We rent teaching equipment to vocational schools and training centres, where every class handles it roughly and a van moves it between hires.
We need a benchtop trainer with a belt conveyor on which pupils learn vision inspection and sorting.

1. Quantity: 100 units a year. It is a middle-priced product.
2. It sorts the workpieces we already own: plastic cups 28 mm in diameter, 20 mm high, 13 g. Pupils drop them in singly or as a stack of three. Good and bad parts end in separate places, each holding at least three.
3. A part reaches its place within 6 s of the start. The conveyor also carries 0.5 kg.
4. The camera can be set to see at least 80 x 60 mm of the conveyor. Its height adjusts over at least 80 mm and its lamp's over at least 100 mm, by hand with a common key.
5. It stands in a bench place 900 mm wide and 600 mm deep, under a shelf 750 mm up, cables included. The mains cord may leave at the back.
6. It weighs 35 kg at most. Two people carry it, one at each end, and either grip must bear the whole weight if the other person lets go.
7. A hand leaning with 100 N on anything that stands out must neither tip the unit nor bend it for good.
8. Rooms are dry and have 220 V, 50 Hz earthed sockets, but no compressed air. Rated power is 150 W at most.
9. Pupils rewire the low-voltage signals and write the control program. Mains parts stay closed to anyone without a tool.
10. A red button stops all drives whatever the program does. Nothing restarts on its release, or when power returns.
11. Our workshop can change a worn belt within an hour with hand tools.

The designer's answer:

**What the leaning hand and the clock demand**

Two needs set most sizes: 100 N on whatever stands out, and 6 s per part. The payload is small; 0.5 kg on a sliding belt drags with about 0.5 x 9.81 x 0.4 = 2 N.

**Decisions**

1. **The base is the ballast.** The highest hard point is the camera's plugs at the top setting, 579 mm above the bench. The feet stand 230 mm in front of and behind the middle. At about 32.6 kg the unit tips at 320 N x 230 / 579 = 127 N; with the feet at 200 mm it would be 111 N, a thin margin. That takes a solid aluminium plate of 800 x 500 x 20 mm, 21.6 kg. A 15 mm plate saves 5.4 kg, but then 267 N x 230 / 574 = 107 N tips the unit, again a thin margin. A 25 mm plate brings it to 38 kg, over the limit.

2. **The conveyor lies along the front.** From the chute's low end to the back of the feed sensor it measures 563 mm. Turned across the 600 mm depth, it would put either the feed or the chute at the far side, where pupils reach over the moving belt. Along the front, both ends and the reject tray are at hand. The buttons stand in front; the other controls fill the right end and the back.

3. **A flat belt on two rollers, in a frame of 20 mm slotted profile.**
   - The belt is 36 mm wide for 28 mm cups. It slides on an aluminium channel between two crowned rollers, 24 mm in diameter and 350 mm apart.
   - At 60 rpm it runs at π x 26 = 82 mm/s. From feed to end roller is 327 mm, so 4.0 s. With 0.5 s for the picture, that is 4.5 s. At 30 rpm the trip alone takes 8 s.
   - The load needs 2 N x 13 mm = 0.03 N m, plus losses. The 15 W gear motor gives 1.5 N m, so its speed decides the choice, not its torque.
   - Two jack screws move the idler from 3 mm inward to 8 mm outward. The belt's path, measured along its inner face, then runs from 769 to 791 mm, so the 772 mm belt goes on slack and is then tensioned and tracked.
   - With the drive's bearing plates flush with the rails' ends, the frame's slotted joints can leave the shaft 1.5 mm off sideways and 1 mm in height, 1.8 mm together. An Oldham coupling takes 2 mm, so the drive line needs no dowels.

4. **The feed lets one cup go at a time.** A white acetal block bridges the belt, with a 29 mm bore. Its tunnel leaves 22 mm above the belt: one 20 mm cup passes, and the next waits in the bore.

5. **An electric pusher, not air and not a gate.** There is no compressed air. A swinging gate would deflect a cup, but couldn't push earlier ones along the tray. An inline actuator with a 50 mm stroke and end switches does both. It gives 50 N where about 2 N is needed; stroke and switches settle the choice. Beyond the end of its stroke the tray leaves 92 mm, and three cups take 84 mm.

6. **The camera stops the belt.** It looks almost straight down on the pusher's station, 7 mm off its own axis, so the belt needs no encoder. The tray's mouth is 46 mm wide, which allows a 28 mm cup 9 mm of error each way. At 50 pictures a second the belt moves 1.6 mm between pictures.

7. **One column behind the belt, not a portal.** A portal's front leg would stand between pupil and tray, and each height would have to be set on two legs at once. A 30 x 60 mm profile carries two slides, each clamped by four M6 screws into T-bars in its slots. Nuts locked in the slots are end stops. With the camera fully down and the light fully up, 5 mm remains between them. The light at its lowest clears the pusher's plate by 3 mm.

8. **Good parts run off the end.** A stainless chute at 40 degrees starts 1.7 mm from the belt. An end wall keeps three cups.

9. **The stop works in copper, not in software.** The red button breaks the coil circuit of a self-holding main relay and of the four reversing relays. Only the start button pulls the main relay in again. Each motor has its own slow fuse. The PLC must have outputs that switch to 0 V, because the relay board is wired for them.

10. **Mains in one box.** Leakage breaker and 24 V supply share a box whose lid is held by four sunk M3 screws. A flap gives access only to the breaker's handle and test button. The earth core has spare length, so it is the last to pull taut if the cord slips. Pupils work on the middle 20 of 28 double-level terminals, at 24 V.

**How each family is made at 100 a year**

No piece earns its own die.
- Profiles, angle and channel: 6063, sawn, drilled and tapped, with the shafts' slots milled in the rails. Parts must be prismatic.
- Base plate, bearing plates, standing plates, slides, camera plate, light housing and the feet of column and chute: 6061, milled, with features reached from two faces and few edge holes.
- Chute and sensor bracket: stainless sheet, laser-cut and bent, with room for bend radii.
- Tray and feed block: acetal, milled, because cups slide on them.
- Shafts: ground stock with grooves, flats and end chamfers. Rollers and pusher head: turned, the rollers' crown and bore in one chucking.
- Light arm: laser-cut from 6061 plate, its edges milled. Tension blocks: sawn from 6061 bar and drilled. Circuit boards: FR4, etched.
- Handles, feed cheeks, button plate, diffuser, retaining ring and board cover: laser-cut, so flat. Clamp bars: steel, milled, for strong threads.
- Bought: gear motor, actuator, belt, bearings, coupling, camera, lens, sensor, PLC, supply, breaker, box and ducts.

**Cables**

The camera's two cables arch over to the column, run down its left side and pass through a tied coil of three turns to the terminals and the Ethernet module. The light's lead joins them. The other wires run mostly in slotted ducts.

**Order of assembly**

1. Feet and handles go on the plate; then motor and pusher on their plates, screwed from below while the deck is empty; then the ducts.
2. Rollers, slider bed and belt are closed between the rails. Bearings, circlips, feed, tensioners, sensor bracket and tray follow.
3. This head goes on its legs. The conveyor slides in from the front, its shaft into the coupling, and four angles fix it.
4. Sensor and chute are fitted, then the column. Stops and slides enter its slots from the top.
5. Controls are mounted and wired, and the covers closed.

**Check against the brief**

- Volume: met in method. Price: not costed; quotes are needed before release.
- Cups, three in each place: met; 92 mm in the tray and 108 mm in the chute for 84 mm.
- 6 s: met by calculation for a single cup, 4.5 s to the chute, but missed by a full stack. The later cups of a stack wait for those before them and can take longer: a third good cup needs about 4.0 + 2 x 28 / 82 + 3 x 0.5 = 6.2 s behind two good ones. Behind two bad ones the belt also waits for two strokes out and back, 4 x 50 / 60 = 3.3 s, which makes 9.5 s. Must every cup of a stack keep to 6 s, or only the first? If every cup, a faster belt and pusher have to be worked out, and how exactly the camera then stops the belt; the model doesn't have them. 0.5 kg: met, 0.03 N m plus losses against 1.5 N m.
- View of 80 x 60 mm: met with camera and light at their normal heights. A 4.8 x 3.6 mm sensor behind a 12 mm lens, whose front is 251 mm above the belt, sees about 95 x 71 mm. Lowered by more than about 40 mm, the camera sees less than asked, and the light at its lowest hides the corners.
- Adjustment: met, 100 mm for the camera and 115 mm for the light, with a 5 mm key.
- Space: met, 800 x 500 mm and about 675 mm high with the cable arch at the top setting.
- Mass: not shown yet. The estimate of about 32.6 kg is only 7% under the limit; suppliers' weights must be added up and the first unit weighed.
- One grip: met. 343 N, the weight at the 35 kg limit, on a 166 mm span of 15 x 8 mm stainless bar gives about 90 MPa, or 180 MPa if it comes on suddenly, against a yield point of about 205 MPa.
- Rough handling and the van: not shown. Thread locking for the slotted joints and a transport case have to be worked out, then tried on the road.
- 100 N, tipping: met by calculation, with the feet 230 mm from the middle: 320 N x 230 / 579 = 127 N.
- 100 N, bending: met by calculation for column, arms, tray and chute, but missed by the sensor bracket; ducts, plugs and covers are to be tested. The hardest-worked joint is the light's arm. Its 10 mm end face gives the screws a 5 mm lever, so 100 N at 254 mm pulls each M5 with 2.5 kN, against about 6.5 kN for a countersunk screw of class 8.8. The sensor's bracket is the weakest of these pieces: 100 N across the sensor's end, 78 mm from the nearer screw, bends its 4 mm leg at about 150 MPa. Pulled away from the conveyor, the leg can reach about 217 MPa beside its 16 mm shaft hole, above yield, so it must be made wider or thicker.
- 150 W: met when running, 2.3 A x 24 V = 55 W. A belt reversed at speed takes 137 W at 24 V, which passes 150 W at the mains if the supply loses 9%; the momentary mains peak is to be measured. If the buyer's limit covers it, reversing needs a delay.
- Rewiring: met, with open 24 V terminals. Programming: met, through the PLC's own USB port. The module's one Ethernet port serves the camera, and a computer there would have to take its place.
- Mains closed: met by the lid's screws, to be tested on each unit.
- Stop and no restart: met as wired, to be tested on each unit, but missed once pupils rewire. The motors' and buttons' leads sit on open terminals, the first four and the last four, where one jumper defeats the red button. These eight need a cover that only a tool opens; it isn't in the model yet.
- Belt change within an hour: to be tested. The belt is endless and sits between the rails, so the front rail must come off. That is the price of a closed, stiff frame.
- Fingers at the pusher: missed. The pusher has no guard, and can press with 70 N. Before release a clear cover must close off both its stroke and the tray, since a gap that lets cups out lets fingers in. Opening it to empty the tray must break the same circuit as the red button; it is to be tested for fingers' reach along the belt and for glare in the camera's picture. Its shape under the light, its hinge and its switch have still to be worked out; the model lacks this cover.

design.py (build123d, millimetres) builds the pieces and their assembly, and ends with product, the parts list, where each made piece names the folder of its shop programs. Its other words: bodies: what moves as one, the first standing still; joins: how the copies of a body hold; joints: a tree, each at 0 in the pose drawn; after: joints that move first; holds_by: the pair that keeps a setting, or hand, or load; loose: taken away before the rest moves; stops: copies that meet at the end of a range; couples: gears, screws, belts and cables; cables: drawn only; order: each copy with the way it comes from, and how far; show: about six seconds of the product at work; in_place: wound, tied or threaded where it sits; carries: the load of its use; yearly: how many are made in a year; spec: the ratings, loads, sizes and flows of such a product; turn: leaves its place by turning; drives: what moves each axis; tools: tool points with their payload. Part 1 of 4:

FILE: design.py
"""Benchtop vision inspection and sorting trainer: belt conveyor, smart camera with ring light, side pusher and controls on one plate."""

import math

from build123d import *


UP, DOWN, FRONT, BACK, LEFT, RIGHT = (0, 0, 1), (0, 0, -1), (0, -1, 0), (0, 1, 0), (-1, 0, 0), (1, 0, 0)
ABOVE, BELOW = (Align.CENTER, Align.CENTER, Align.MIN), (Align.CENTER, Align.CENTER, Align.MAX)
SIDES = (-1, 1)

# ISO metric coarse threads, clearance holes to ISO 273, heads to ISO 4762, 7380 and 10642
PITCH = {3: 0.5, 4: 0.7, 5: 0.8, 6: 1.0, 8: 1.25}
TAP_DRILL = {3: 2.5, 4: 3.3, 5: 4.2, 6: 5.0, 8: 6.8}
CLEAR = {3: 3.4, 4: 4.5, 5: 5.5, 6: 6.6, 8: 9.0}
CAP_HEAD = {3: (5.5, 2.5), 4: (7, 3), 5: (8.5, 4), 6: (10, 5)}  # diameter, key
BUTTON_HEAD = {3: (5.7, 1.65, 2), 4: (7.6, 2.2, 2.5)}  # diameter, height, key
SUNK_HEAD = {5: (11.2, 3), 8: (17.92, 5)}  # diameter, key
WASHER_D, WASHER_HOLE, WASHER_T = 9, 4.3, 0.8  # ISO 7089 M4
SPRING_WASHER_D, SPRING_WASHER_HOLE, SPRING_WASHER_T = 7.6, 4.1, 0.9  # DIN 127 M4, pressed flat
DRILL_POINT = 140
LEAD_IN = 0.5

# T-slot profiles by series: opening, lip, width under the lips, depth, core hole, half a web measured along a face, corner
SERIES = {20: (6.2, 1.6, 11, 6.1, 4.2, 1.25, 1.5), 30: (8.2, 2.1, 16.5, 9, 6.8, 1.4, 2)}
SMALL, LARGE = 20, 30
CAP_T, CAP_PEG, PEG_GRIP = 3, 6, 0.08

# Base plate. Every height below is measured from its top face, the deck.
BASE_L, BASE_W, BASE_T, BASE_R, BASE_EDGE = 800, 500, 20, 4, 1
BASE_THREAD = {3: 8, 4: 10, 6: 12}  # depth of its tapped holes
COUNTERBORE = {5: (10, 5.5), 6: (11, 6.5)}  # diameter and depth, for the heads under it
FOOT_D, FOOT_TIP_D, FOOT_H, FOOT_HOLE, FOOT_SINK, FOOT_SEAT, FOOT_WASHER = 25, 23, 7, 4.3, 9, 2.6, 11
FEET = [(i * 330, j * 230) for i in SIDES for j in SIDES]
DECK = FOOT_H + BASE_T
HANDLE_X, HANDLE_L, HANDLE_H, HANDLE_W, HANDLE_BAR, HANDLE_LEG, HANDLE_THREAD = 368, 180, 32, 15, 8, 14, 14
HANDLE_R, HANDLE_INNER_R = 1.5, 4
HANDLE_HOLES = [s * (HANDLE_L - HANDLE_LEG) / 2 for s in SIDES]

# Conveyor frame
BELT_Y, FRAME_X, FRAME_L, BED_CELLS = -95, -90, 400, 4
FRAME_W = BED_CELLS * SMALL
RAIL_Y = (FRAME_W - SMALL) / 2
LEG_X, LEG_L = (FRAME_L - SMALL) / 2, 68
LEG_THREAD, DOWEL_DOWN, DOWEL_D, DOWEL_L, DOWEL_HOLE = 14, 20, 10, 12, 10.2
DOWEL_DEPTH = (SMALL + DOWEL_L) / 2
AXIS_Z = SMALL + LEG_L + SMALL / 2
RAIL_TOP = AXIS_Z + SMALL / 2
HEAD_ROOM = {4: 7.5, 5: 9}  # counterbores that let a cap screw's head down to a slot's floor
ANGLE_L, ANGLE_LEG, ANGLE_T, ANGLE_PITCH, ANGLE_OUT = 40, 20, 3, 24, 13
ANGLES = [(FRAME_X + i * 174, j) for i in SIDES for j in SIDES]

# Belt drive
DRIVE_X, IDLER_X = -268, 82
SHAFT_TRAVEL = {"drive": (DRIVE_X, -3, 3), "idler": (IDLER_X, -3, 8)}  # in the rails' slots; the idler's gives a path of 769 to 791 for the 772 belt
SHAFT_SLOT_W = 9
ROLLER_D, ROLLER_END_D, ROLLER_L, ROLLER_LAND = 24, 23.5, 38, 18  # crowned, so that the belt tracks
BELT_W, BELT_T = 36, 2
BELT_TOP = AXIS_Z + ROLLER_D / 2 + BELT_T
BEARING_BORE, BEARING_D, BEARING_W, BEARING_SPLIT = 8, 16, 5, 10.6  # 688
PLATE_L, PLATE_T, PLATE_PITCH, SEAT_D, SEAT_DEPTH, SEAT_CLEAR, PLATE_R = 44, 8, 30, 15.99, 6, 13, 1
BEARING_OUT = FRAME_W / 2 + PLATE_T - SEAT_DEPTH + BEARING_W  # from the belt's centre line to a bearing's outer face
CLIP_T, CLIP_GROOVE_D, CLIP_GROOVE_W, CLIP_LUG, CLIP_BAND, CLIP_GAP, CLIP_LUG_W, CLIP_HOLE = 0.8, 7.6, 0.9, 3.2, 1.5, 1.8, 2.4, 1.2  # DIN 471
SHAFT_D, SHAFT_FLAT, SHAFT_FLAT_L = BEARING_BORE, 0.5, 10
END_FLOAT = 0.3  # at each circlip; the two take up the profiles' tolerance across the frame
SHAFT_END, CLIP_GROOVES = BEARING_OUT + 2.5, [s * (BEARING_OUT + END_FLOAT + CLIP_GROOVE_W / 2) for s in SIDES]
DRIVE_SHAFT_END, COUPLING_FLAT = 80, 73  # behind the belt's centre line
SLIDER_L, SLIDER_H, SLIDER_T = 320, 20, 5
SLIDER_W, SLIDER_X = FRAME_W - 2 * SMALL, (DRIVE_X + IDLER_X) / 2
SLIDER_SCREWS = (-236, 14)
TENSION_X, TENSION_L, TENSION_T, TENSION_PITCH, JACK_DROP, JACK_L, JACK_THREAD = 41, 26, 6, 14, 6.5, 20, 8
LOCK_NUT_AF, LOCK_NUT_T = 5.5, 2.4  # ISO 4032 M3

# Gear motor with a 70 mm gearhead: four M5 on an 82 circle, boss 30, shaft 10
MOTOR_PLATE_Y, MOTOR_PLATE_H, STAND_T, STAND_PITCH, STAND_THREAD = 15, 127, 10, 44, 12
GEAR_W, GEAR_L, GEAR_PITCH, GEAR_OFFSET, GEAR_BOSS_D, GEAR_BOSS_L, GEAR_THREAD = 70, 42, 58, 15, 30, 3, 14
MOTOR_HOLE, PILOT_PLAY = GEAR_BOSS_D, 0.1  # the boss is the gearhead's pilot
MOTOR_D, MOTOR_L, MOTOR_FLANGE, MOTOR_END = 60, 80, 8, 14
OUTPUT_D, OUTPUT_L, OUTPUT_IN = 10, 32, 20
# An Oldham coupling takes 2 of offset; with the drive's bearing plates flush with the rails' ends, the frame's joints add up to 1.5 across and 1 in height
COUPLING_Y, COUPLING_D, COUPLING_L, COUPLING_HUB, COUPLING_SCREW, COUPLING_TONGUE = -11, 25, 34, 14, 11, 6
MOTOR_FACE = MOTOR_PLATE_Y + STAND_T
GEAR_HOLES = [(i * GEAR_PITCH / 2, j * GEAR_PITCH / 2 - GEAR_OFFSET) for i in SIDES for j in SIDES]  # from the output shaft

# Pusher and reject tray
PUSH_X, PUSH_Z, PUSH_STROKE = -98, 125, 50
PUSH_PLATE_Y, PUSH_PLATE_W, PUSH_PLATE_H, PUSH_PLATE_R, PUSH_PITCH, PUSH_HOLE = -49, 74, 152, 5, 36, 16
HEAD_D, HEAD_L, HEAD_DISC, HEAD_HUB_D, HEAD_THREAD, HEAD_BACK = 20, 16, 5, 12, 10, 20
ACTUATOR_FLANGE, ACTUATOR_FLANGE_T, ACTUATOR_D, ACTUATOR_L, ACTUATOR_BOSS_L = 46, 8, 36, 128, 4
ROD_D, ROD_STUD, ROD_IN = 10, 8, 70
ACTUATOR_Y = PUSH_PLATE_Y + STAND_T
ROD_OUT = ACTUATOR_Y - (BELT_Y + HEAD_BACK + HEAD_L)
PUSH_HOLES = [(i * PUSH_PITCH / 2, j * PUSH_PITCH / 2) for i in SIDES for j in SIDES]
TRAY_W, TRAY_WALL, TRAY_R, TRAY_RIM, TRAY_FLOOR, TRAY_UNDER = 54, 4, 4, 15, 3, 4
TRAY_OUT = 86  # it holds a batch of three samples in line, with 8 to spare at the end of the stroke
TRAY_FLANGE_L, TRAY_FLANGE_T, TRAY_ROOT, TRAY_ROOT_R, TRAY_PITCH = 84, 8, 16, 3.5, 70

# Feed block, sample and sensor
FEED_X, FEED_L, FEED_H, FEED_NECK_D, FEED_NECK_H, FEED_BORE = 59, 44, 41, 42, 11, 29
TUNNEL_W, TUNNEL_H, FEED_PITCH, FEED_SCREW_Z, FEED_THREAD = 42, 26, 24, 18, 10
CHEEK_T, CHEEK_H, CHEEK_GAP = 2, 28, 1
SAMPLE_D, SAMPLE_H, SAMPLE_CUP_D, SAMPLE_CUP_H, SAMPLE_TRAVEL = 28, 20, 20, 10, 320
SENSOR_X, SENSOR_Z, SENSOR_D, SENSOR_L, SENSOR_BOOT_D, SENSOR_BOOT_L = 108, 124, 18, 67, 8, 9  # M18 x 1
SENSOR_NUT_AF, SENSOR_NUT_T = 24, 4
BRACKET_X, BRACKET_T, BRACKET_R, BRACKET_W, BRACKET_LEG_W, BRACKET_HOLE = 139, 4, 5, 32, 24, 18.5
BRACKET_SHAFT_HOLE = CLIP_GROOVE_D + 2 * (CLIP_LUG + 1)  # the idler's circlip turns in it, its lugs 1 clear

# Chute on two posts
POST_X, POST_L, POST_THREAD = -320, 108, 14
POST_FOOT_L, POST_FOOT_W, POST_FOOT_T, POST_FOOT_PITCH, POST_FOOT_R = 110, 28, 5, 96, 2
CHUTE_SLOPE, CHUTE_L, CHUTE_W, CHUTE_H, CHUTE_T, CHUTE_R = 40, 110, 38, 20, 1.5, 1.5  # it holds a batch of three samples against its end wall
CHUTE_LIP = (DRIVE_X - 14, AXIS_Z + 7)  # under 2 from the belt, so that a part that tips over the roller lands on it
CHUTE_BEND = CHUTE_R + CHUTE_T
SHEET_CORNER = 2
POST_Y = (CHUTE_W + SMALL) / 2
CHUTE_SCREW_Z = (84, 93)
SLOPE_COS, SLOPE_SIN = math.cos(math.radians(CHUTE_SLOPE)), math.sin(math.radians(CHUTE_SLOPE))
CHUTE_TIP = (CHUTE_LIP[0] - CHUTE_L * SLOPE_COS, CHUTE_LIP[1] - CHUTE_L * SLOPE_SIN)
CHUTE_HOLES = [((POST_X - CHUTE_TIP[0]) * SLOPE_COS + (z - CHUTE_TIP[1]) * SLOPE_SIN, (z - CHUTE_TIP[1]) * SLOPE_COS - (POST_X - CHUTE_TIP[0]) * SLOPE_SIN) for z in CHUTE_SCREW_Z]

# Smart camera, C-mount, with two M12 sockets
LENS_X, CAMERA_Z, CAMERA_W, CAMERA_R, CAMERA_WALL = -105, 406, 47, 3, 2.5
CAMERA_NOSE_H, CAMERA_SLEEVE_H, CAMERA_BACK_H, CAMERA_PITCH, CAMERA_THREAD = 13, 46, 14, 38, 7
CAMERA_H = CAMERA_NOSE_H + CAMERA_SLEEVE_H + CAMERA_BACK_H
CAMERA_HOLES = [(s * CAMERA_PITCH / 2, z) for s in SIDES for z in (CAMERA_NOSE_H / 2, CAMERA_H - CAMERA_BACK_H / 2)]
TUBE_D, TUBE_L, TUBE_THREAD_D, TUBE_THREAD_L, WINDOW_T = 45, 58, 41, 5, 2
C_MOUNT_D, C_MOUNT_L, LENS_D, LENS_L = 25.4, 4, 30, 38
CARD_W, CARD_T, CARD_STEP, CARD_PITCH = 40, 1.6, 14, 33
SOCKET_X, SOCKET_D, SOCKET_H, POWER_PLUG_L, DATA_PLUG_L, PLUG_NUT_D, PLUG_NUT_L = 9.5, 12, 10, 46, 43, 14.5, 13

# Column and its two slides
COLUMN_L, COLUMN_THREAD, COLUMN_W = 500, 20, 2 * LARGE
COLUMN_FOOT_L, COLUMN_FOOT_W, COLUMN_FOOT_T, COLUMN_FOOT_R = 84, 80, 10, 4
COLUMN_FOOT_HOLES = [(i * 32, j * 29) for i in SIDES for j in SIDES]
CAMERA_PLATE_Z, CAMERA_PLATE_W, CAMERA_PLATE_H, CAMERA_PLATE_T, CAMERA_PLATE_R = 372, 68, 111, 8, 2
ARM_L, ARM_Z = 160, 433
SLIDE_W, SLIDE_T, SLIDE_LIP, SLIDE_PLAY = 70, 8, 4, 0.5
CAMERA_SLIDE_Z, CAMERA_SLIDE_H, CAMERA_CLAMP_Z, CAMERA_RANGE = 388, 100, (395, 471), (-75, 25)
LIGHT_SLIDE_Z, LIGHT_SLIDE_H, LIGHT_CLAMP_Z, LIGHT_RANGE = 231, 63, (258, 270), (-110, 5)
CAMERA_PLATE_Y = BELT_Y + CAMERA_W / 2
SLIDE_Y = CAMERA_PLATE_Y + CAMERA_PLATE_T + ARM_L
COLUMN_FACE = SLIDE_Y + SLIDE_T
COLUMN_Y = COLUMN_FACE + LARGE / 2
HAMMER_NUT = {3: (10, 5.8, 3.1, 1, 1.3), 4: (10, 5.8, 3.1, 1, 1.3), 6: (16, 7.8, 4.2, 1.8, 1.6)}  # length, width, head, bevel, neck
BAR_W, BAR_T, BAR_NECK_W, BAR_NECK_H, BAR_END = 13, 4.5, 7.8, 1.5, 6  # T-bars that run in the column's slots
LIGHT_BAR_TAIL = 60  # added at the bars' lower end: a guide 102 long, which doesn't cock when the light is lifted by its ring
STOP_Z = [z + s * (BAR_END + HAMMER_NUT[6][1] / 2) for clamps, tail, travel in ((LIGHT_CLAMP_Z, LIGHT_BAR_TAIL, LIGHT_RANGE), (CAMERA_CLAMP_Z, 0, CAMERA_RANGE)) for s, z in zip(SIDES, (min(clamps) - tail + travel[0], max(clamps) + travel[1]))]

# Ring light
RING_Z, RING_D, RING_BORE, LIGHT_ARM_T, LIGHT_ARM_PITCH, LIGHT_ARM_THREAD = 277, 126, 68, 10, 44, 14
LIGHT_ARM_L = SLIDE_Y - BELT_Y
HOUSING_H, HOUSING_ROOF, CHANNEL_ID, CHANNEL_OD, REBATE_D = 11, 2, 72, 110, 114
DIFFUSER_T, DIFFUSER_PLAY, RETAINER_T, RETAINER_ID, RETAINER_CIRCLE, RETAINER_THREAD = 2, 0.5, 1, 108, 120, 6
LED_BOARD_ID, LED_BOARD_OD, LED_SCREW_CIRCLE, LED_SCREW_THREAD, PCB_T, PCB_HOLE = 73, 109, 82, 6, 1.6, 3.2
LEAD_R, LEAD_HOLE, LEAD_GRIP, SLEEVE_SQUEEZE = 43, 9, 2.6, 0.3
RING_SCREW_ANGLES = (45, 135, 225, 315)
LED_SCREWS = [(LED_SCREW_CIRCLE / 2 * math.cos(math.radians(a)), LED_SCREW_CIRCLE / 2 * math.sin(math.radians(a))) for a in RING_SCREW_ANGLES]
RETAINER_SCREWS = [(RETAINER_CIRCLE / 2 * math.cos(math.radians(a)), RETAINER_CIRCLE / 2 * math.sin(math.radians(a))) for a in RING_SCREW_ANGLES]

# Button station: 16 mm buttons
STATION, STATION_L, STATION_W, STATION_T, STATION_R, STATION_H = (95, -195), 55, 45, 3, 3, 40
STATION_POSTS = [(i * 22.5, j * 17.5) for i in SIDES for j in SIDES]
BUTTON_X, BUTTON_D, BUTTON_HOLE, BUTTON_COLLAR_D, BUTTON_DEEP, BUTTON_TRAVEL = 11.5, 16, 16.2, 18, 33, 2
START_COLLAR_H, START_CAP_D, START_H, STOP_COLLAR_H, STOP_CAP_D, STOP_H, BUTTON_STEM_D = 6, 16, 11, 8, 24, 17, 11

# Slotted wiring ducts 25 x 30
DUCT_W, DUCT_H, DUCT_WALL, DUCT_SKIRT, DUCT_BARB = 25, 30, 1.2, 7, 0.4
DUCT_PITCH, DUCT_SLOT_W, DUCT_SLOT_H, DUCT_SLOT_Z, DUCT_SCREW_IN = 13, 5.5, 12, 16, 22
DUCT_LEFT, DUCT_RIGHT, DUCT_FRONT, DUCT_REAR, DUCT_START = 145, 329, -210, 77, -212
FRONT_DUCT_L, LONG_DUCT_L = DUCT_RIGHT - DUCT_LEFT, DUCT_LEFT - DUCT_START
SIDE_DUCT_L, SHORT_DUCT_L = DUCT_REAR - DUCT_FRONT - DUCT_W, FRONT_DUCT_L - 2 * DUCT_W
BAY_X, SIDE_DUCT_Y, REAR_DUCT_Y = (DUCT_LEFT + DUCT_RIGHT) / 2, DUCT_REAR - SIDE_DUCT_L / 2, DUCT_REAR - DUCT_W / 2
DUCTS = {  # middle, direction, length
    "front": ((BAY_X, DUCT_FRONT + DUCT_W / 2), RIGHT, FRONT_DUCT_L),
    "left": ((DUCT_LEFT + DUCT_W / 2, SIDE_DUCT_Y), FRONT, SIDE_DUCT_L),
    "right": ((DUCT_RIGHT - DUCT_W / 2, SIDE_DUCT_Y), BACK, SIDE_DUCT_L),
    "short": ((BAY_X, REAR_DUCT_Y), RIGHT, SHORT_DUCT_L),
    "long": ((DUCT_START + LONG_DUCT_L / 2, REAR_DUCT_Y), RIGHT, LONG_DUCT_L),
}
DUCT_SCREWS = [(x + s * way[0] * (length / 2 - DUCT_SCREW_IN), y + s * way[1] * (length / 2 - DUCT_SCREW_IN)) for (x, y), way, length in DUCTS.values() for s in SIDES]

# Terminals and PLC on top-hat rail 35 x 7.5 to EN 60715
DIN_W, DIN_H, DIN_TROUGH, DIN_T, DIN_BARB, DIN_SCREW_IN = 35, 7.5, 27, 1, 0.5, 20
TERMINAL_X, TERMINAL_Y, TERMINALS, TERMINAL_W, END_CLAMP_W = -50, 128, 28, 6.2, 8
TERMINAL_LEVELS = ((60, 38, 32), (36, 52, 43))  # length, top, height of the wire's entry
TERMINAL_RAIL_L, CAGE_W, CAGE_H, ENTRY_DEPTH = 194, 4.2, 5, 3
TERMINAL_RAIL_X = TERMINAL_X + TERMINALS * TERMINAL_W / 2
PLC_X, PLC_Y, PLC_L, PLC_W, PLC_H, PLC_ENTRY = 233, -2, 82, 80, 68, 34
MODULE_L, MODULE_H, MODULE_PORT_Z, RJ45_BARB, RJ45 = 26, 63, 45, 0.5, (12, 9, 10, 22)  # plug: width, height, in the port, outside
MODULE_X, PLC_RAIL_L = PLC_X + (PLC_L + MODULE_L) / 2, 128
RAIL_SCREWS = [(x + s * (length / 2 - DIN_SCREW_IN), y) for x, y, length in ((TERMINAL_RAIL_X, TERMINAL_Y, TERMINAL_RAIL_L), (BAY_X, PLC_Y, PLC_RAIL_L)) for s in SIDES]
PIN_PITCH = 5.08

# Relay board under a clear cover behind the PLC
RELAY_BOARD, RELAY_BOARD_L, RELAY_BOARD_W, RELAY_BOARD_R, RELAY_BOARD_Z = (244, 136), 140, 76, 3, 10
COVER_HOLES, MIDDLE_HOLES = [(i * 65, j * 33) for i in SIDES for j in SIDES], [(-20, s * 33) for s in SIDES]
RELAY_HOLES = COVER_HOLES + MIDDLE_HOLES
COVER_POST_H, COVER_T = 25, 3
COVER_Z = RELAY_BOARD_Z + PCB_T + COVER_POST_H
CONNECTOR_IN = 6  # from the board's edge to a row of screw terminals
CONNECTORS = {"J1": (-55, -1, 2), "J5": (-11, -1, 8), "J2": (-57, 1, 4), "J6": (-35, 1, 2), "J4": (-10, 1, 2), "J3": (45, 1, 2)}  # left pin, edge, poles

# Power box
BOX, BOX_L, BOX_W, BOX_H, BOX_R, BOX_WALL = (236, -118), 124, 126, 54, 6, 2
LID_Z, LID_H, LID_PLAY, LID_LIP, LATCH_W, LATCH_L, LATCH_H = 49, 20, 0.2, 0.8, 20, 24, 7
LID_BOSS_D, LID_SEAT, LID_WELL_D, LID_THREAD = 11, 4, 6.5, 10  # four sunk M3 screws hold the lid, so that only a key opens the mains compartment
LID_SCREWS = [(i * (BOX_L / 2 - BOX_R), j * (BOX_W / 2 - BOX_R)) for i in SIDES for j in SIDES]
PANEL_L, PANEL_W, FLAP_HINGE, FLAP_T = 108, 104, 8, 1.5
SUPPLY, SUPPLY_L, SUPPLY_W, SUPPLY_H, SUPPLY_EAR = (-18, 0), 103, 62, 40, 56  # a 2 x 4 inch unit in its case
BREAKER, BREAKER_L, BREAKER_W, BREAKER_H, BREAKER_NOSE, BREAKER_EAR = (38, -14), 56, 30, 44, 34, 33
EAR_W, EAR_T, EAR_END, EARTH_STUD, EARTH_STUD_H, LUG_T, ENTRY_Y, OUTLET_Y = 12, 2, 4.5, (22, 50), 8, 0.75, 37, 31.5
BOX_SCREWS = [(x, y + s * ear) for (x, y), ear in ((SUPPLY, SUPPLY_EAR), (BREAKER, BREAKER_EAR)) for s in SIDES]
BUSH_HOLE, BUSH_FLATS, BUSH_HEAD, BUSH_HEAD_T, BUSH_TAIL, GROMMET_HOLE, GROMMET_BORE, GROMMET_D, GROMMET_T = 11.1, 10, 14.1, 6, 9, 12, 8, 16, 2
HOLDER_LEG, HOLDER_BARB, DROP_OUT, DROP_Z, HOLDER_Z = 1, 0.4, 10, 497, (268, 490)  # holders of the camera's cables beside the column
CORD_D, CORD_X, CORD_CLIP_Y, CORD_CLIP_T, CORD_CLIP_W, CORD_CLIP_SCREW, CORD_CLIP_END = 6, 323.5, 170, 1.2, 10, 11, 16
MAINS_PLUG, MAINS_PLUG_D, MAINS_PLUG_L, MAINS_NOSE_D, MAINS_NOSE_L = (190, 330), 39.5, 62, 36.8, 17.5

# Holes of the base plate
BASE_TAPPED = {
    3: [(RELAY_BOARD[0] + x, RELAY_BOARD[1] + y) for x, y in RELAY_HOLES],
    4: [(x, BELT_Y + s * (FRAME_W / 2 + ANGLE_OUT)) for x, s in ANGLES]
    + [(POST_X, BELT_Y + s * POST_FOOT_PITCH / 2) for s in SIDES]
    + [(STATION[0] + x, STATION[1] + y) for x, y in STATION_POSTS]
    + [(BOX[0] + x, BOX[1] + y) for x, y in [*BOX_SCREWS, EARTH_STUD]]
    + [*DUCT_SCREWS, *RAIL_SCREWS, (CORD_X + CORD_CLIP_SCREW, CORD_CLIP_Y)],
    6: [(LENS_X + x, COLUMN_Y + y) for x, y in COLUMN_FOOT_HOLES],
}
BASE_THROUGH = {
    5: [(x + s * STAND_PITCH / 2, y + STAND_T / 2) for x, y in ((DRIVE_X, MOTOR_PLATE_Y), (PUSH_X, PUSH_PLATE_Y)) for s in SIDES],
    6: [(s * HANDLE_X, y) for s in SIDES for y in HANDLE_HOLES],
}


def facing(point, way=UP, along=None):
    """A place whose z points along way."""
    return Plane(point, x_dir=along or (BACK if way[0] else RIGHT), z_dir=way).location


def on_deck(x, y, z=0, way=UP, along=None):
    return facing((x, y, DECK + z), way, along)


def bore(d, depth):
    """A plain hole down from each current place."""
    Cylinder(d / 2, depth, align=BELOW, mode=Mode.SUBTRACT)


def drilled_depth(d, thread):
    return thread + 3 * PITCH[d]


def tapped(d, thread):
    """A blind tapped hole down from each current place: thread, tap drill and its point."""
    r, depth = TAP_DRILL[d] / 2, drilled_depth(d, thread)
    bore(d, thread)
    bore(2 * r, depth)
    with Locations(Location((0, 0, -depth), (180, 0, 0))):
        Cone(r, 0, r / math.tan(math.radians(DRILL_POINT / 2)), align=ABOVE, mode=Mode.SUBTRACT)


def mouth(d, size):
    """A 90 degree countersink on a hole of d at each current place."""
    Cone(d / 2, d / 2 + size, size, align=BELOW, mode=Mode.SUBTRACT)


def countersunk(d, depth):
    bore(CLEAR[d], depth)
    mouth(CLEAR[d], (SUNK_HEAD[d][0] - CLEAR[d]) / 2)


def cell_centres(size, cells):
    return [(k - (cells - 1) / 2) * size for k in range(cells)]


def slot_section(size, cells):
    """The section of a T-slot profile, cells long in x."""
    opening, lip, room, depth, core, web, corner = SERIES[size]
    face, floor = size / 2, size / 2 - depth
    half = [(opening / 2, face + 1), (opening / 2, face - lip), (room / 2, face - lip), (room / 2, room / 2 + web), (floor - web, floor)]
    wall = room / 2 + lip
    quarter = [(face - floor, floor - web), (face - wall, wall - web), (face - wall, face - lip)]
    void = quarter + [(-x, y) for x, y in quarter[::-1]]
    centres = cell_centres(size, cells)
    slots = [Location((x, 0), a) for x in centres for a in (0, 180)] + [Location((centres[0], 0), 90), Location((centres[-1], 0), -90)]
    with BuildSketch() as section:
        RectangleRounded(cells * size, size, corner)
        with Locations(*slots):
            Polygon(*half[::-1], *[(-x, y) for x, y in half], align=None, mode=Mode.SUBTRACT)
        with Locations(*[(x, 0) for x in centres]):
            Circle(core / 2, mode=Mode.SUBTRACT)
        for x in centres[:-1]:
            with Locations((x + face, 0)):
                Polygon(*void, *[(-u, -v) for u, v in void], align=None, mode=Mode.SUBTRACT)
    return section.sketch


def sunk_screw_hole(d):
    """A cap screw's way across a 20-series profile, its head on the floor of the slot."""
    bore(HEAD_ROOM[d], SERIES[SMALL][3])
    bore(CLEAR[d], SMALL)


# ---------------------------------------------------------------- made pieces: base


def make_base_plate():
    with BuildPart() as plate:
        with BuildSketch():
            RectangleRounded(BASE_L, BASE_W, BASE_R)
        extrude(amount=-BASE_T)
        chamfer(plate.edges().group_by(Axis.Z)[0] + plate.edges().group_by(Axis.Z)[-1], BASE_EDGE)
        for d, places in BASE_TAPPED.items():
            with Locations(*places):
                tapped(d, BASE_THREAD[d])
        for d, places in BASE_THROUGH.items():
            with Locations(*[facing((x, y, -BASE_T), DOWN) for x, y in places]):
                bore(CLEAR[d], BASE_T)
                bore(*COUNTERBORE[d])
        with Locations(*[facing((x, y, -BASE_T), DOWN) for x, y in FEET]):
            tapped(4, BASE_THREAD[4])
    return plate.part


def handle_outline():
    with BuildSketch() as outline:
        Rectangle(HANDLE_L, HANDLE_H, align=(Align.CENTER, Align.MIN))
        fillet(outline.vertices().group_by(Axis.Y)[-1], HANDLE_R)
        RectangleRounded(HANDLE_L - 2 * HANDLE_LEG, 2 * (HANDLE_H - HANDLE_BAR), HANDLE_INNER_R, mode=Mode.SUBTRACT)
    return outline.sketch


def make_handle():
    with BuildPart() as handle:
        extrude(handle_outline(), amount=HANDLE_W)
        with Locations(*[facing((x, 0, HANDLE_W / 2), FRONT) for x in HANDLE_HOLES]):
            tapped(6, HANDLE_THREAD)
    return handle.part


# ---------------------------------------------------------------- made pieces: conveyor


def make_bed_profile():
    """Along z; its underside is -y."""
    with BuildPart() as bed:
        extrude(slot_section(SMALL, BED_CELLS), amount=FRAME_L / 2, both=True)
        with Locations(*[facing((i * RAIL_Y, -SMALL / 2, j * LEG_X), FRONT) for i in SIDES for j in SIDES]):
            sunk_screw_hole(5)
    return bed.part


def make_bed_angle():
    """Along z: the foot lies along x, the upright along y."""
    with BuildPart() as angle:
        with BuildSketch():
            Rectangle(ANGLE_LEG, ANGLE_T, align=Align.MIN)
            Rectangle(ANGLE_T, ANGLE_LEG, align=Align.MIN)
        extrude(amount=ANGLE_L / 2, both=True)
        with Locations(facing((ANGLE_OUT, ANGLE_T, 0), BACK), *[facing((ANGLE_T, SMALL / 2, s * ANGLE_PITCH / 2), RIGHT) for s in SIDES]):
            bore(CLEAR[4], ANGLE_T)
    return angle.part


def make_leg():
    with BuildPart() as leg:
        extrude(slot_section(SMALL, 1), amount=LEG_L)
        with Locations(facing((0, 0, 0), DOWN)):
            bore(5, LEG_THREAD)
        with Locations(facing((0, -SMALL / 2, LEG_L - DOWEL_DOWN), FRONT)):
            bore(DOWEL_HOLE, DOWEL_DEPTH)
    return leg.part


def shaft_slot(x, back, forth):
    """In the rail's side, about the shaft's whole travel."""
    with BuildSketch() as slot:
        with Locations((0, x - FRAME_X + (back + forth) / 2)):
            SlotCenterToCenter(forth - back, SHAFT_SLOT_W, rotation=90)
    return slot.sketch


def make_rail():
    """Along z; its outer face is +x. It is the same either way up, so front and rear rails are one piece."""
    with BuildPart() as rail:
        extrude(slot_section(SMALL, 1), amount=FRAME_L / 2, both=True)
        with Locations(*[facing((0, s * SMALL / 2, j * LEG_X), (0, s, 0)) for s in SIDES for j in SIDES]):
            sunk_screw_hole(4)
        with Locations(*[facing((SMALL / 2, 0, x - FRAME_X), RIGHT) for x in SLIDER_SCREWS]):
            sunk_screw_hole(4)
        for travel in SHAFT_TRAVEL.values():
            extrude(Plane.YZ * shaft_slot(*travel), amount=SMALL, both=True, mode=Mode.SUBTRACT)
    return rail.part


def make_slider_bed():
    """A channel along x, drawn on its back."""
    with BuildPart() as bed:
        Box(SLIDER_L, SLIDER_W, SLIDER_H, align=ABOVE)
        with Locations((0, 0, SLIDER_T)):
            Box(SLIDER_L, SLIDER_W - 2 * SLIDER_T, SLIDER_H, align=ABOVE, mode=Mode.SUBTRACT)
        with Locations(*[facing((x - SLIDER_X, SLIDER_W / 2, ROLLER_D / 2), BACK) for x in SLIDER_SCREWS]):
            bore(4, SLIDER_W)
    return bed.part


def make_bearing_plate():
    with BuildPart() as plate:
        with BuildSketch():
            RectangleRounded(PLATE_L, SMALL, PLATE_R)
        extrude(amount=PLATE_T)
        with Locations((0, 0, PLATE_T)):
            bore(SEAT_D, SEAT_DEPTH)  # M7 seat of a 688 bearing
            mouth(SEAT_D, LEAD_IN)
            bore(SEAT_CLEAR, PLATE_T)
            with GridLocations(PLATE_PITCH, 0, 2, 1):
                bore(CLEAR[4], PLATE_T)
    return plate.part


def make_tension_block():
    """Its jack screw, headless and threaded all along, pushes the idler's bearing plate along the rail; the key reaches it through the clearance hole."""
    with BuildPart() as block:
        Box(TENSION_L, SMALL, TENSION_T, align=ABOVE)
        with Locations((0, 0, TENSION_T)):
            with GridLocations(TENSION_PITCH, 0, 2, 1):
                bore(CLEAR[4], TENSION_T)
        with Locations(facing((-TENSION_L / 2, -JACK_DROP, TENSION_T / 2), LEFT)):
            bore(3, TENSION_L)
            bore(CLEAR[3], TENSION_L - JACK_THREAD)
    return block.part


def make_roller():
    with BuildPart() as roller:
        with BuildSketch(Plane.XZ):
            half = [(SHAFT_D / 2, ROLLER_L / 2 - LEAD_IN), (SHAFT_D / 2 + LEAD_IN, ROLLER_L / 2), (ROLLER_END_D / 2, ROLLER_L / 2), (ROLLER_D / 2, ROLLER_LAND / 2)]
            Polygon(*half[::-1], *[(r, -z) for r, z in half], align=None)
        revolve(axis=Axis.Z)
        with Locations(facing((0, ROLLER_D / 2, 0), BACK)):
            bore(4, ROLLER_D / 2)
    return roller.part


def shaft(end, flats):
    """Ground 8 mm shafting from -SHAFT_END to end, with a circlip groove outside each bearing and flats for set screws."""
    with BuildPart() as rod:
        with Locations((0, 0, -SHAFT_END)):
            Cylinder(SHAFT_D / 2, SHAFT_END + end, align=ABOVE)
        chamfer(rod.edges().filter_by(GeomType.CIRCLE), LEAD_IN)
        with BuildSketch(Plane.XZ):
            with Locations(*[(CLIP_GROOVE_D / 2, z) for z in CLIP_GROOVES]):
                Rectangle(SHAFT_D, CLIP_GROOVE_W, align=(Align.MIN, Align.CENTER))
        revolve(axis=Axis.Z, mode=Mode.SUBTRACT)
        with Locations(*[(0, SHAFT_D - SHAFT_FLAT, z) for z in flats]):
            Box(SHAFT_D, SHAFT_D, SHAFT_FLAT_L, mode=Mode.SUBTRACT)
    return rod.part


def make_drive_shaft():
    return shaft(DRIVE_SHAFT_END, (0, COUPLING_FLAT))


def make_idler_shaft():
    return shaft(SHAFT_END, (0,))


def stand_holes():
    """The two threads in the lower edge of a plate that stands on the deck."""
    with Locations(*[facing((s * STAND_PITCH / 2, 0, STAND_T / 2), FRONT) for s in SIDES]):
        tapped(5, STAND_THREAD)


def motor_plate_outline():
    with BuildSketch() as outline:
        Rectangle(GEAR_W, MOTOR_PLATE_H, align=(Align.CENTER, Align.MIN))
        fillet(outline.vertices().group_by(Axis.Y)[-1], PLATE_R)
    return outline.sketch


def make_motor_plate():
    """Its face z = 0 takes the gearhead."""
    with BuildPart() as plate:
        extrude(motor_plate_outline(), amount=STAND_T)
        with Locations((0, AXIS_Z, STAND_T)):
            bore(MOTOR_HOLE, STAND_T)
            with Locations(*GEAR_HOLES):
                bore(CLEAR[5], STAND_T)
        with Locations((0, AXIS_Z, STAND_T), facing((0, AXIS_Z, 0), DOWN)):
            mouth(MOTOR_HOLE, LEAD_IN)
        stand_holes()
    return plate.part


# ---------------------------------------------------------------- made pieces: sorting


def pusher_plate_outline():
    with BuildSketch() as outline:
        Rectangle(PUSH_PLATE_W, PUSH_PLATE_H, align=(Align.CENTER, Align.MIN))
        fillet(outline.vertices().group_by(Axis.Y)[-1], PUSH_PLATE_R)
    return outline.sketch


def make_pusher_plate():
    """Its face z = 0 takes the actuator, which its boss locates."""
    with BuildPart() as plate:
        extrude(pusher_plate_outline(), amount=STAND_T)
        with Locations((0, PUSH_Z, STAND_T)):
            bore(PUSH_HOLE, STAND_T)
            with Locations(*PUSH_HOLES):
                bore(CLEAR[4], STAND_T)
        with Locations((0, PUSH_Z, STAND_T), facing((0, PUSH_Z, 0), DOWN)):
            mouth(PUSH_HOLE, LEAD_IN)
        stand_holes()
    return plate.part


def make_pusher_head():
    """Its pushing face is z = 0."""
    with BuildPart() as head:
        Cylinder(HEAD_D / 2, HEAD_DISC, align=ABOVE)
        Cylinder(HEAD_HUB_D / 2, HEAD_L, align=ABOVE)
        chamfer(head.edges().filter_by(GeomType.CIRCLE).group_by(SortBy.RADIUS)[-1] + head.edges().group_by(Axis.Z)[-1], LEAD_IN)
        with Locations((0, 0, HEAD_L)):
            tapped(6, HEAD_THREAD)
    return head.part


def tray_outline(flange):
    """Seen from above; y = 0 is the front rail's outer face. The upper part reaches over the rail, the lower has the flange."""
    over = 0 if flange else SMALL
    with BuildSketch() as outline:
        with Locations((0, over)):
            Rectangle(TRAY_W, over + TRAY_OUT, align=(Align.CENTER, Align.MAX))
        fillet(outline.vertices().group_by(Axis.Y)[0], TRAY_R)
        if flange:
            Rectangle(TRAY_FLANGE_L, TRAY_FLANGE_T, align=(Align.CENTER, Align.MAX))
            fillet(outline.vertices().filter_by_position(Axis.Y, -TRAY_FLANGE_T, -TRAY_FLANGE_T).sort_by(Axis.X)[1:-1], TRAY_ROOT_R)
    return outline.sketch


def tray_pocket():
    with BuildSketch() as pocket:
        RectangleRounded(TRAY_W - 2 * TRAY_WALL, 2 * (TRAY_OUT - TRAY_WALL), 2 * TRAY_R)
    return pocket.sketch


def make_tray():
    """z = 0 lies on the front rail; the floor is just below the belt's top. Only its root is as deep as the rail."""
    with BuildPart() as tray:
        extrude(tray_outline(False), amount=TRAY_RIM)
        extrude(tray_outline(True), amount=-SMALL)
        with Locations((0, -TRAY_ROOT, -TRAY_UNDER)):
            Box(TRAY_FLANGE_L, TRAY_OUT, SMALL, align=(Align.CENTER, Align.MAX, Align.MAX), mode=Mode.SUBTRACT)
        extrude(Plane.XY.offset(TRAY_FLOOR) * tray_pocket(), amount=TRAY_RIM, mode=Mode.SUBTRACT)
        with Locations(*[facing((s * TRAY_PITCH / 2, 0, -SMALL / 2), BACK) for s in SIDES]):
            bore(CLEAR[4], 2 * TRAY_FLANGE_T)
    return tray.part


def make_feed_block():
    """It bridges the belt: a part dropped into the neck lands on the belt's centre line and leaves through the tunnel."""
    with BuildPart() as block:
        Box(FEED_L, FRAME_W, FEED_H, align=ABOVE)
        Cylinder(FEED_NECK_D / 2, FEED_H + FEED_NECK_H, align=ABOVE)
        Box(FEED_L, TUNNEL_W, TUNNEL_H, align=ABOVE, mode=Mode.SUBTRACT)
        with Locations((0, 0, FEED_H + FEED_NECK_H)):
            bore(FEED_BORE, FEED_H + FEED_NECK_H)
            mouth(FEED_BORE, 2 * LEAD_IN)
        with Locations(*[facing((i * FEED_PITCH / 2, j * FRAME_W / 2, FEED_SCREW_Z), (0, j, 0)) for i in SIDES for j in SIDES]):
            tapped(4, FEED_THREAD)
    return block.part


def cheek_outline():
    """About the feed block's axis and the rail's top; its leg lies under the tension block."""
    leg, step = TENSION_X - FEED_X, CHEEK_H / 3
    with BuildSketch() as outline:
        Polygon((leg - TENSION_L / 2, -SMALL), (leg + TENSION_L / 2, -SMALL), (leg + TENSION_L / 2, CHEEK_GAP), (FEED_L / 2, CHEEK_GAP), (FEED_L / 2, CHEEK_H), (-FEED_L / 2, CHEEK_H), (-FEED_L / 2, step), (leg - TENSION_L / 2, 0), align=None)
        fillet(outline.vertices(), PLATE_R)
        with Locations(*[(s * FEED_PITCH / 2, FEED_SCREW_Z) for s in SIDES], *[(leg + s * TENSION_PITCH / 2, -SMALL / 2) for s in SIDES]):
            Circle(CLEAR[4] / 2, mode=Mode.SUBTRACT)
    return outline.sketch


def make_feed_cheek():
    with BuildPart() as cheek:
        extrude(cheek_outline(), amount=CHEEK_T)
    return cheek.part


def make_sample():
    """A training part: a cup whose colour and recess the camera judges.."""
    with BuildPart() as sample:
        Cylinder(SAMPLE_D / 2, SAMPLE_H, align=ABOVE)
        chamfer(sample.edges().filter_by(GeomType.CIRCLE), 2 * LEAD_IN)
        with Locations((0, 0, SAMPLE_H)):
            bore(SAMPLE_CUP_D, SAMPLE_CUP_H)
    return sample.part


BRACKET_REACH, BRACKET_SPAN, BRACKET_RISE = BRACKET_X - IDLER_X, FRAME_W / 2 + PLATE_T, SENSOR_Z - AXIS_Z


def make_sensor_bracket():
    """The leg lies on the rear idler plate, z = 0 to -BRACKET_T; the flange stands across the belt's line and carries the M18 sensor."""
    with BuildPart() as bracket:
        with BuildSketch(Plane.XZ) as section:
            with Locations((-PLATE_L / 2, -BRACKET_T)):
                Rectangle(PLATE_L / 2 + BRACKET_REACH + BRACKET_T, BRACKET_SPAN + BRACKET_T, align=Align.MIN)
            fillet(section.vertices().group_by(Axis.X)[-1].sort_by(Axis.Y)[0], BRACKET_R + BRACKET_T)
            with Locations((BRACKET_REACH, 0)):
                RectangleRounded(BRACKET_REACH + PLATE_L, 2 * BRACKET_SPAN, BRACKET_R, align=(Align.MAX, Align.MIN), mode=Mode.SUBTRACT)
        extrude(amount=BRACKET_LEG_W / 2, both=True)
        with BuildSketch(Plane.YZ.offset(BRACKET_REACH)) as riser:
            with Locations((-BRACKET_LEG_W / 2, BRACKET_SPAN)):
                Rectangle(BRACKET_LEG_W / 2 + BRACKET_RISE, BRACKET_W, align=(Align.MIN, Align.CENTER))
            fillet(riser.vertices().group_by(Axis.X)[0].sort_by(Axis.Y)[-1], SHEET_CORNER)
            with Locations((BRACKET_RISE, BRACKET_SPAN)):
                Circle(BRACKET_W / 2)
                Circle(BRACKET_HOLE / 2, mode=Mode.SUBTRACT)
        extrude(amount=BRACKET_T)
        bore(BRACKET_SHAFT_HOLE, BRACKET_T)
        with GridLocations(PLATE_PITCH, 0, 2, 1):
            bore(CLEAR[4], BRACKET_T)
    return bracket.part


def make_chute():
    """A channel along x, with its floor bent up at x = 0 to an end wall that keeps the passed parts; the corners are open."""
    with BuildPart() as chute:
        with BuildSketch(Plane.YZ.offset(CHUTE_BEND)) as section:
            Rectangle(CHUTE_W, CHUTE_H, align=(Align.CENTER, Align.MIN))
            fillet(section.vertices().group_by(Axis.Y)[0], CHUTE_BEND)
            with Locations((0, CHUTE_T)):
                RectangleRounded(CHUTE_W - 2 * CHUTE_T, 2 * CHUTE_H, CHUTE_R, align=(Align.CENTER, Align.MIN), mode=Mode.SUBTRACT)
        extrude(amount=CHUTE_L - CHUTE_BEND)
        fillet(chute.edges().filter_by(Axis.Y).group_by(Axis.Z)[-1], SHEET_CORNER)
        with BuildSketch(Plane.XZ) as end_wall:
            Rectangle(2 * CHUTE_BEND, CHUTE_H, align=Align.MIN)
            fillet(end_wall.vertices().group_by(Axis.X)[0].sort_by(Axis.Y)[0], CHUTE_BEND)
            with Locations((CHUTE_T, CHUTE_T)):
                RectangleRounded(2 * CHUTE_H, 2 * CHUTE_H, CHUTE_R, align=Align.MIN, mode=Mode.SUBTRACT)
        extrude(amount=CHUTE_W / 2 - CHUTE_BEND, both=True)
        fillet(chute.edges().filter_by(Axis.X).group_by(Axis.Z)[-1].group_by(Axis.X)[0], SHEET_CORNER)
        with Locations(*[facing((x, CHUTE_W / 2, z), BACK) for x, z in CHUTE_HOLES]):
            bore(CLEAR[3], CHUTE_W)
    return chute.part


def make_chute_post():
    with BuildPart() as post:
        extrude(slot_section(SMALL, 1), amount=POST_L)
        with Locations(facing((0, 0, 0), DOWN)):
            bore(5, POST_THREAD)
    return post.part


def make_post_foot():
    with BuildPart() as foot:
        with BuildSketch():
            RectangleRounded(POST_FOOT_L, POST_FOOT_W, POST_FOOT_R)
            with GridLocations(POST_FOOT_PITCH, 0, 2, 1):
                Circle(CLEAR[4] / 2, mode=Mode.SUBTRACT)
        extrude(amount=POST_FOOT_T)
        with Locations(*[facing((s * POST_Y, 0, 0), DOWN) for s in SIDES]):
            countersunk(5, POST_FOOT_T)
    return foot.part


# ---------------------------------------------------------------- made pieces: column, slides and light


def make_column():
    with BuildPart() as column:
        extrude(slot_section(LARGE, 2), amount=COLUMN_L)
        with Locations(*[facing((x, 0, 0), DOWN) for x in cell_centres(LARGE, 2)]):
            bore(8, COLUMN_THREAD)
    return column.part


def make_column_foot():
    with BuildPart() as foot:
        with BuildSketch():
            RectangleRounded(COLUMN_FOOT_L, COLUMN_FOOT_W, COLUMN_FOOT_R)
            with Locations(*COLUMN_FOOT_HOLES):
                Circle(CLEAR[6] / 2, mode=Mode.SUBTRACT)
        extrude(amount=COLUMN_FOOT_T)
        with Locations(*[facing((x, 0, 0), DOWN) for x in cell_centres(LARGE, 2)]):
            countersunk(8, COLUMN_FOOT_T)
    return foot.part


def make_camera_arm():
    with BuildPart() as arm:
        extrude(slot_section(LARGE, 2), amount=ARM_L)
        with Locations(*[facing((x, 0, z), way) for x in cell_centres(LARGE, 2) for z, way in ((0, DOWN), (ARM_L, UP))]):
            bore(8, COLUMN_THREAD)
    return arm.part


CAMERA_SLIDE_HOLES = [(x, z - CAMERA_SLIDE_Z) for x in cell_centres(LARGE, 2) for z in CAMERA_CLAMP_Z], [(0, ARM_Z + z - CAMERA_SLIDE_Z) for z in cell_centres(LARGE, 2)]
LIGHT_SLIDE_HOLES = [(x, z - LIGHT_SLIDE_Z) for x in cell_centres(LARGE, 2) for z in LIGHT_CLAMP_Z], [(s * LIGHT_ARM_PITCH / 2, RING_Z + LIGHT_ARM_T / 2 - LIGHT_SLIDE_Z) for s in SIDES]


def slide(height, clamps, sunk, sunk_d):
    """A plate whose two lips embrace the column; z = 0 is its front, y runs up."""
    with BuildPart() as plate:
        Box(SLIDE_W, height, SLIDE_T + SLIDE_LIP, align=(Align.CENTER, Align.MIN, Align.MIN))
        with Locations((0, 0, SLIDE_T)):
            Box(COLUMN_W + SLIDE_PLAY, height, SLIDE_LIP, align=(Align.CENTER, Align.MIN, Align.MIN), mode=Mode.SUBTRACT)
        chamfer(plate.edges().filter_by(Axis.Y).group_by(Axis.Z)[-1], LEAD_IN)
        with Locations((0, 0, SLIDE_T)):
            with Locations(*clamps):
                bore(CLEAR[6], SLIDE_T)
            with Locations(*sunk):
                countersunk(sunk_d, SLIDE_T)
    return plate.part


def make_camera_slide():
    return slide(CAMERA_SLIDE_H, *CAMERA_SLIDE_HOLES, 8)


def make_light_slide():
    return slide(LIGHT_SLIDE_H, *LIGHT_SLIDE_HOLES, 5)


def clamp_bar(heights, tail=0):
    """Along x, its tail toward -x. Its shoulders, at z = 0, bear under the lips of an 8 mm slot."""
    pitch = heights[1] - heights[0]
    with BuildPart() as bar:
        with Locations((-tail / 2, 0)):
            Box(pitch + 2 * BAR_END + tail, BAR_W, BAR_T, align=BELOW)
            Box(pitch + 2 * BAR_END + tail, BAR_NECK_W, BAR_NECK_H, align=ABOVE)
        with Locations((0, 0, BAR_NECK_H)):
            with GridLocations(pitch, 0, 2, 1):
                bore(6, BAR_T + BAR_NECK_H)
    return bar.part


def make_camera_clamp_bar():
    return clamp_bar(CAMERA_CLAMP_Z)


def make_light_clamp_bar():
    return clamp_bar(LIGHT_CLAMP_Z, LIGHT_BAR_TAIL)


CAMERA_PLATE_HOLES = [(x, CAMERA_Z + z - CAMERA_PLATE_Z) for x, z in CAMERA_HOLES], [(0, ARM_Z + z - CAMERA_PLATE_Z) for z in cell_centres(LARGE, 2)]


def make_camera_plate():
    with BuildPart() as plate:
        with BuildSketch():
            RectangleRounded(CAMERA_PLATE_W, CAMERA_PLATE_H, CAMERA_PLATE_R, align=(Align.CENTER, Align.MIN))
            with Locations(*CAMERA_PLATE_HOLES[0]):
                Circle(CLEAR[3] / 2, mode=Mode.SUBTRACT)
        extrude(amount=CAMERA_PLATE_T)
        with Locations(*[(x, y, CAMERA_PLATE_T) for x, y in CAMERA_PLATE_HOLES[1]]):
            countersunk(8, CAMERA_PLATE_T)
    return plate.part


def light_arm_outline():
    with BuildSketch() as outline:
        Circle(RING_D / 2)
        Rectangle(SLIDE_W, LIGHT_ARM_L, align=(Align.CENTER, Align.MIN))
        fillet([v for v in outline.vertices() if abs(abs(v.X) - SLIDE_W / 2) < 0.01 and v.Y < RING_D / 2], SMALL)
    return outline.sketch


def make_light_arm():
    with BuildPart() as arm:
        extrude(light_arm_outline(), amount=LIGHT_ARM_T)
        with Locations((0, 0, LIGHT_ARM_T)):
            bore(RING_BORE, LIGHT_ARM_T)
            with Locations((0, LEAD_R)):
                bore(LEAD_HOLE, LIGHT_ARM_T)
        with Locations(*[facing((x, y, 0), DOWN) for x, y in LED_SCREWS]):
            tapped(3, LED_SCREW_THREAD)
        with Locations(*[facing((s * LIGHT_ARM_PITCH / 2, LIGHT_ARM_L, LIGHT_ARM_T / 2), BACK) for s in SIDES]):
            tapped(5, LIGHT_ARM_THREAD)
    return arm.part


def make_light_housing():
    """Drawn open side up: a ring channel for the board, and a rebate for the diffuser."""
    with BuildPart() as housing:
        Cylinder(RING_D / 2, HOUSING_H, align=ABOVE)
        for d, depth in ((CHANNEL_OD, HOUSING_H - HOUSING_ROOF), (REBATE_D, DIFFUSER_T)):
            with BuildSketch(Plane.XY.offset(HOUSING_H)):
                Circle(d / 2)
                Circle(CHANNEL_ID / 2, mode=Mode.SUBTRACT)
            extrude(amount=-depth, mode=Mode.SUBTRACT)
        with Locations((0, 0, HOUSING_H)):
            bore(RING_BORE, HOUSING_H)
            with Locations(*LED_SCREWS):
                bore(CLEAR[3], HOUSING_H)
            with Locations((0, LEAD_R)):
                bore(LEAD_HOLE, HOUSING_H)
            with Locations(*RETAINER_SCREWS):
                tapped(3, RETAINER_THREAD)
    return housing.part


def flat_ring(outer, inner, thickness, holes=(), hole_d=0):
    with BuildPart() as ring:
        with BuildSketch():
            Circle(outer / 2)
            Circle(inner / 2, mode=Mode.SUBTRACT)
            for place in holes:
                with Locations(place):
                    Circle(hole_d / 2, mode=Mode.SUBTRACT)
        extrude(amount=thickness)
    return ring.part


def make_led_board():
    """Six strings of six white LEDs, 24 V.."""
    return flat_ring(LED_BOARD_OD, LED_BOARD_ID, PCB_T, LED_SCREWS, PCB_HOLE)


def make_diffuser():
    return flat_ring(REBATE_D - DIFFUSER_PLAY, CHANNEL_ID + DIFFUSER_PLAY, DIFFUSER_T)

def make_retaining_ring():
    return flat_ring(RING_D, RETAINER_ID, RETAINER_T, RETAINER_SCREWS, CLEAR[3])


# ---------------------------------------------------------------- made pieces: controls


def button_plate_outline():
    with BuildSketch() as outline:
        RectangleRounded(STATION_L, STATION_W, STATION_R)
        with GridLocations(2 * BUTTON_X, 0, 2, 1):
            Circle(BUTTON_HOLE / 2, mode=Mode.SUBTRACT)
        with Locations(*STATION_POSTS):
            Circle(CLEAR[4] / 2, mode=Mode.SUBTRACT)
    return outline.sketch


def make_button_plate():
    with BuildPart() as plate:
        extrude(button_plate_outline(), amount=STATION_T)
    return plate.part


def relay_plate(thickness, holes, hole_d):
    with BuildPart() as plate:
        with BuildSketch():
            RectangleRounded(RELAY_BOARD_L, RELAY_BOARD_W, RELAY_BOARD_R)
            with Locations(*holes):
                Circle(hole_d / 2, mode=Mode.SUBTRACT)
        extrude(amount=thickness)
    return plate.part


def make_relay_board():
    """A self-holding main relay, a fuse for the controls, and for each motor a fuse and two relays, which reverse it and short it at rest.."""
    return relay_plate(PCB_T, RELAY_HOLES, PCB_HOLE)


def make_board_cover():
    """It keeps dropped keys and wire ends off the relay board.."""
    return relay_plate(COVER_T, COVER_HOLES, CLEAR[3])


# ---------------------------------------------------------------- bought: fasteners


def key_socket(key, top, depth):
    with BuildSketch() as hexagon:
        RegularPolygon(key / 2, 6, major_radius=False)
    extrude(Pos(0, 0, top) * hexagon.sketch, amount=-depth, mode=Mode.SUBTRACT)


def shank(d, length):
    """The outline of a screw's shank, from the axis at its tip, length below z = 0, up to the top of the tip's bevel."""
    tip = 0.6 * PITCH[d]
    return [(0, -length), (d / 2 - tip, -length), (d / 2, tip - length)]


def turned(*outline):
    """Revolves an outline of (radius, z) about z."""
    with BuildSketch() as section:
        Polygon(*outline, align=None)
    revolve(Plane.XZ * section.sketch, axis=Axis.Z)


def make_cap_screw(d, length):
    head, key = CAP_HEAD[d]
    with BuildPart() as screw:
        turned(*shank(d, length), (d / 2, 0), (head / 2, 0), (head / 2, 0.9 * d), (head / 2 - 0.1 * d, d), (0, d))
        key_socket(key, d, 0.55 * d)
    return screw.part


def make_button_screw(d, length):
    head, height, key = BUTTON_HEAD[d]
    with BuildPart() as screw:
        with BuildSketch(Plane.XZ):
            with BuildLine():
                Polyline((0.55 * key + 0.2, height), (0, height), *shank(d, length), (d / 2, 0), (head / 2, 0), (head / 2, 0.15 * height))
                RadiusArc((head / 2, 0.15 * height), (0.55 * key + 0.2, height), -0.6 * head)
            make_face()
        revolve(axis=Axis.Z)
        key_socket(key, height, 0.6 * height)
    return screw.part


def make_sunk_screw(d, length):
    head, key = SUNK_HEAD[d]
    with BuildPart() as screw:
        turned(*shank(d, length), (d / 2, (d - head) / 2), (head / 2, 0), (0, 0))
        key_socket(key, 0, 0.45 * d)
    return screw.part


def make_set_screw(d, length):
    with BuildPart() as screw:
        turned(*shank(d, length), (d / 2, 0), (0, 0))
        key_socket(d / 2, 0, 0.4 * length)
    return screw.part


def make_washer():
    return flat_ring(WASHER_D, WASHER_HOLE, WASHER_T)


def make_spring_washer():
    with BuildPart() as washer:
        add(flat_ring(SPRING_WASHER_D, SPRING_WASHER_HOLE, SPRING_WASHER_T))
        Box(SPRING_WASHER_D, 0.5, SPRING_WASHER_T, align=(Align.MIN, Align.CENTER, Align.MIN), mode=Mode.SUBTRACT)
    return washer.part


def make_lock_nut():
    with BuildPart() as nut:
        with BuildSketch():
            RegularPolygon(LOCK_NUT_AF / 2, 6, major_radius=False, rotation=30)
            Circle(3 / 2, mode=Mode.SUBTRACT)
        extrude(amount=LOCK_NUT_T)
    return nut.part


def make_hammer_nut(d):
    """Its shoulders, at z = 0, bear under the lips of a slot that runs along x."""
    length, width, head, bevel, neck = HAMMER_NUT[d]
    with BuildPart() as nut:
        with BuildSketch(Plane.YZ) as side:
            Rectangle(length, head, align=(Align.CENTER, Align.MAX))
            chamfer(side.vertices().group_by(Axis.Y)[0], bevel)
        extrude(amount=width / 2, both=True)
        with BuildSketch() as plan:
            Rectangle(width, length)
            fillet([v for v in plan.vertices() if v.X * v.Y > 0], 0.45 * width)
        extrude(amount=-head, mode=Mode.INTERSECT)
        with BuildSketch() as collar:
            Rectangle(width, width)
            fillet([v for v in collar.vertices() if v.X * v.Y > 0], 0.45 * width)
        extrude(amount=neck)
        Cylinder(d / 2, 4 * head, mode=Mode.SUBTRACT)
    return nut.part


def make_cross_dowel():
    with BuildPart() as barrel:
        Cylinder(DOWEL_D / 2, DOWEL_L, align=BELOW)
        chamfer(barrel.edges().filter_by(GeomType.CIRCLE), LEAD_IN)
        with Locations(facing((DOWEL_D, 0, -DOWEL_L / 2), RIGHT)):
            bore(4, 2 * DOWEL_D)
        Box(DOWEL_D, 1.5, 3, mode=Mode.SUBTRACT)
    return barrel.part


def make_standoff(d, height, stud, flats):
    with BuildPart() as standoff:
        with BuildSketch():
            RegularPolygon(flats / 2, 6, major_radius=False, rotation=30)
        extrude(amount=height)
        turned(*shank(d, stud), (d / 2, 0), (0, 0))
        with Locations((0, 0, height)):
            bore(d, min(2 * d, height - 1))
    return standoff.part
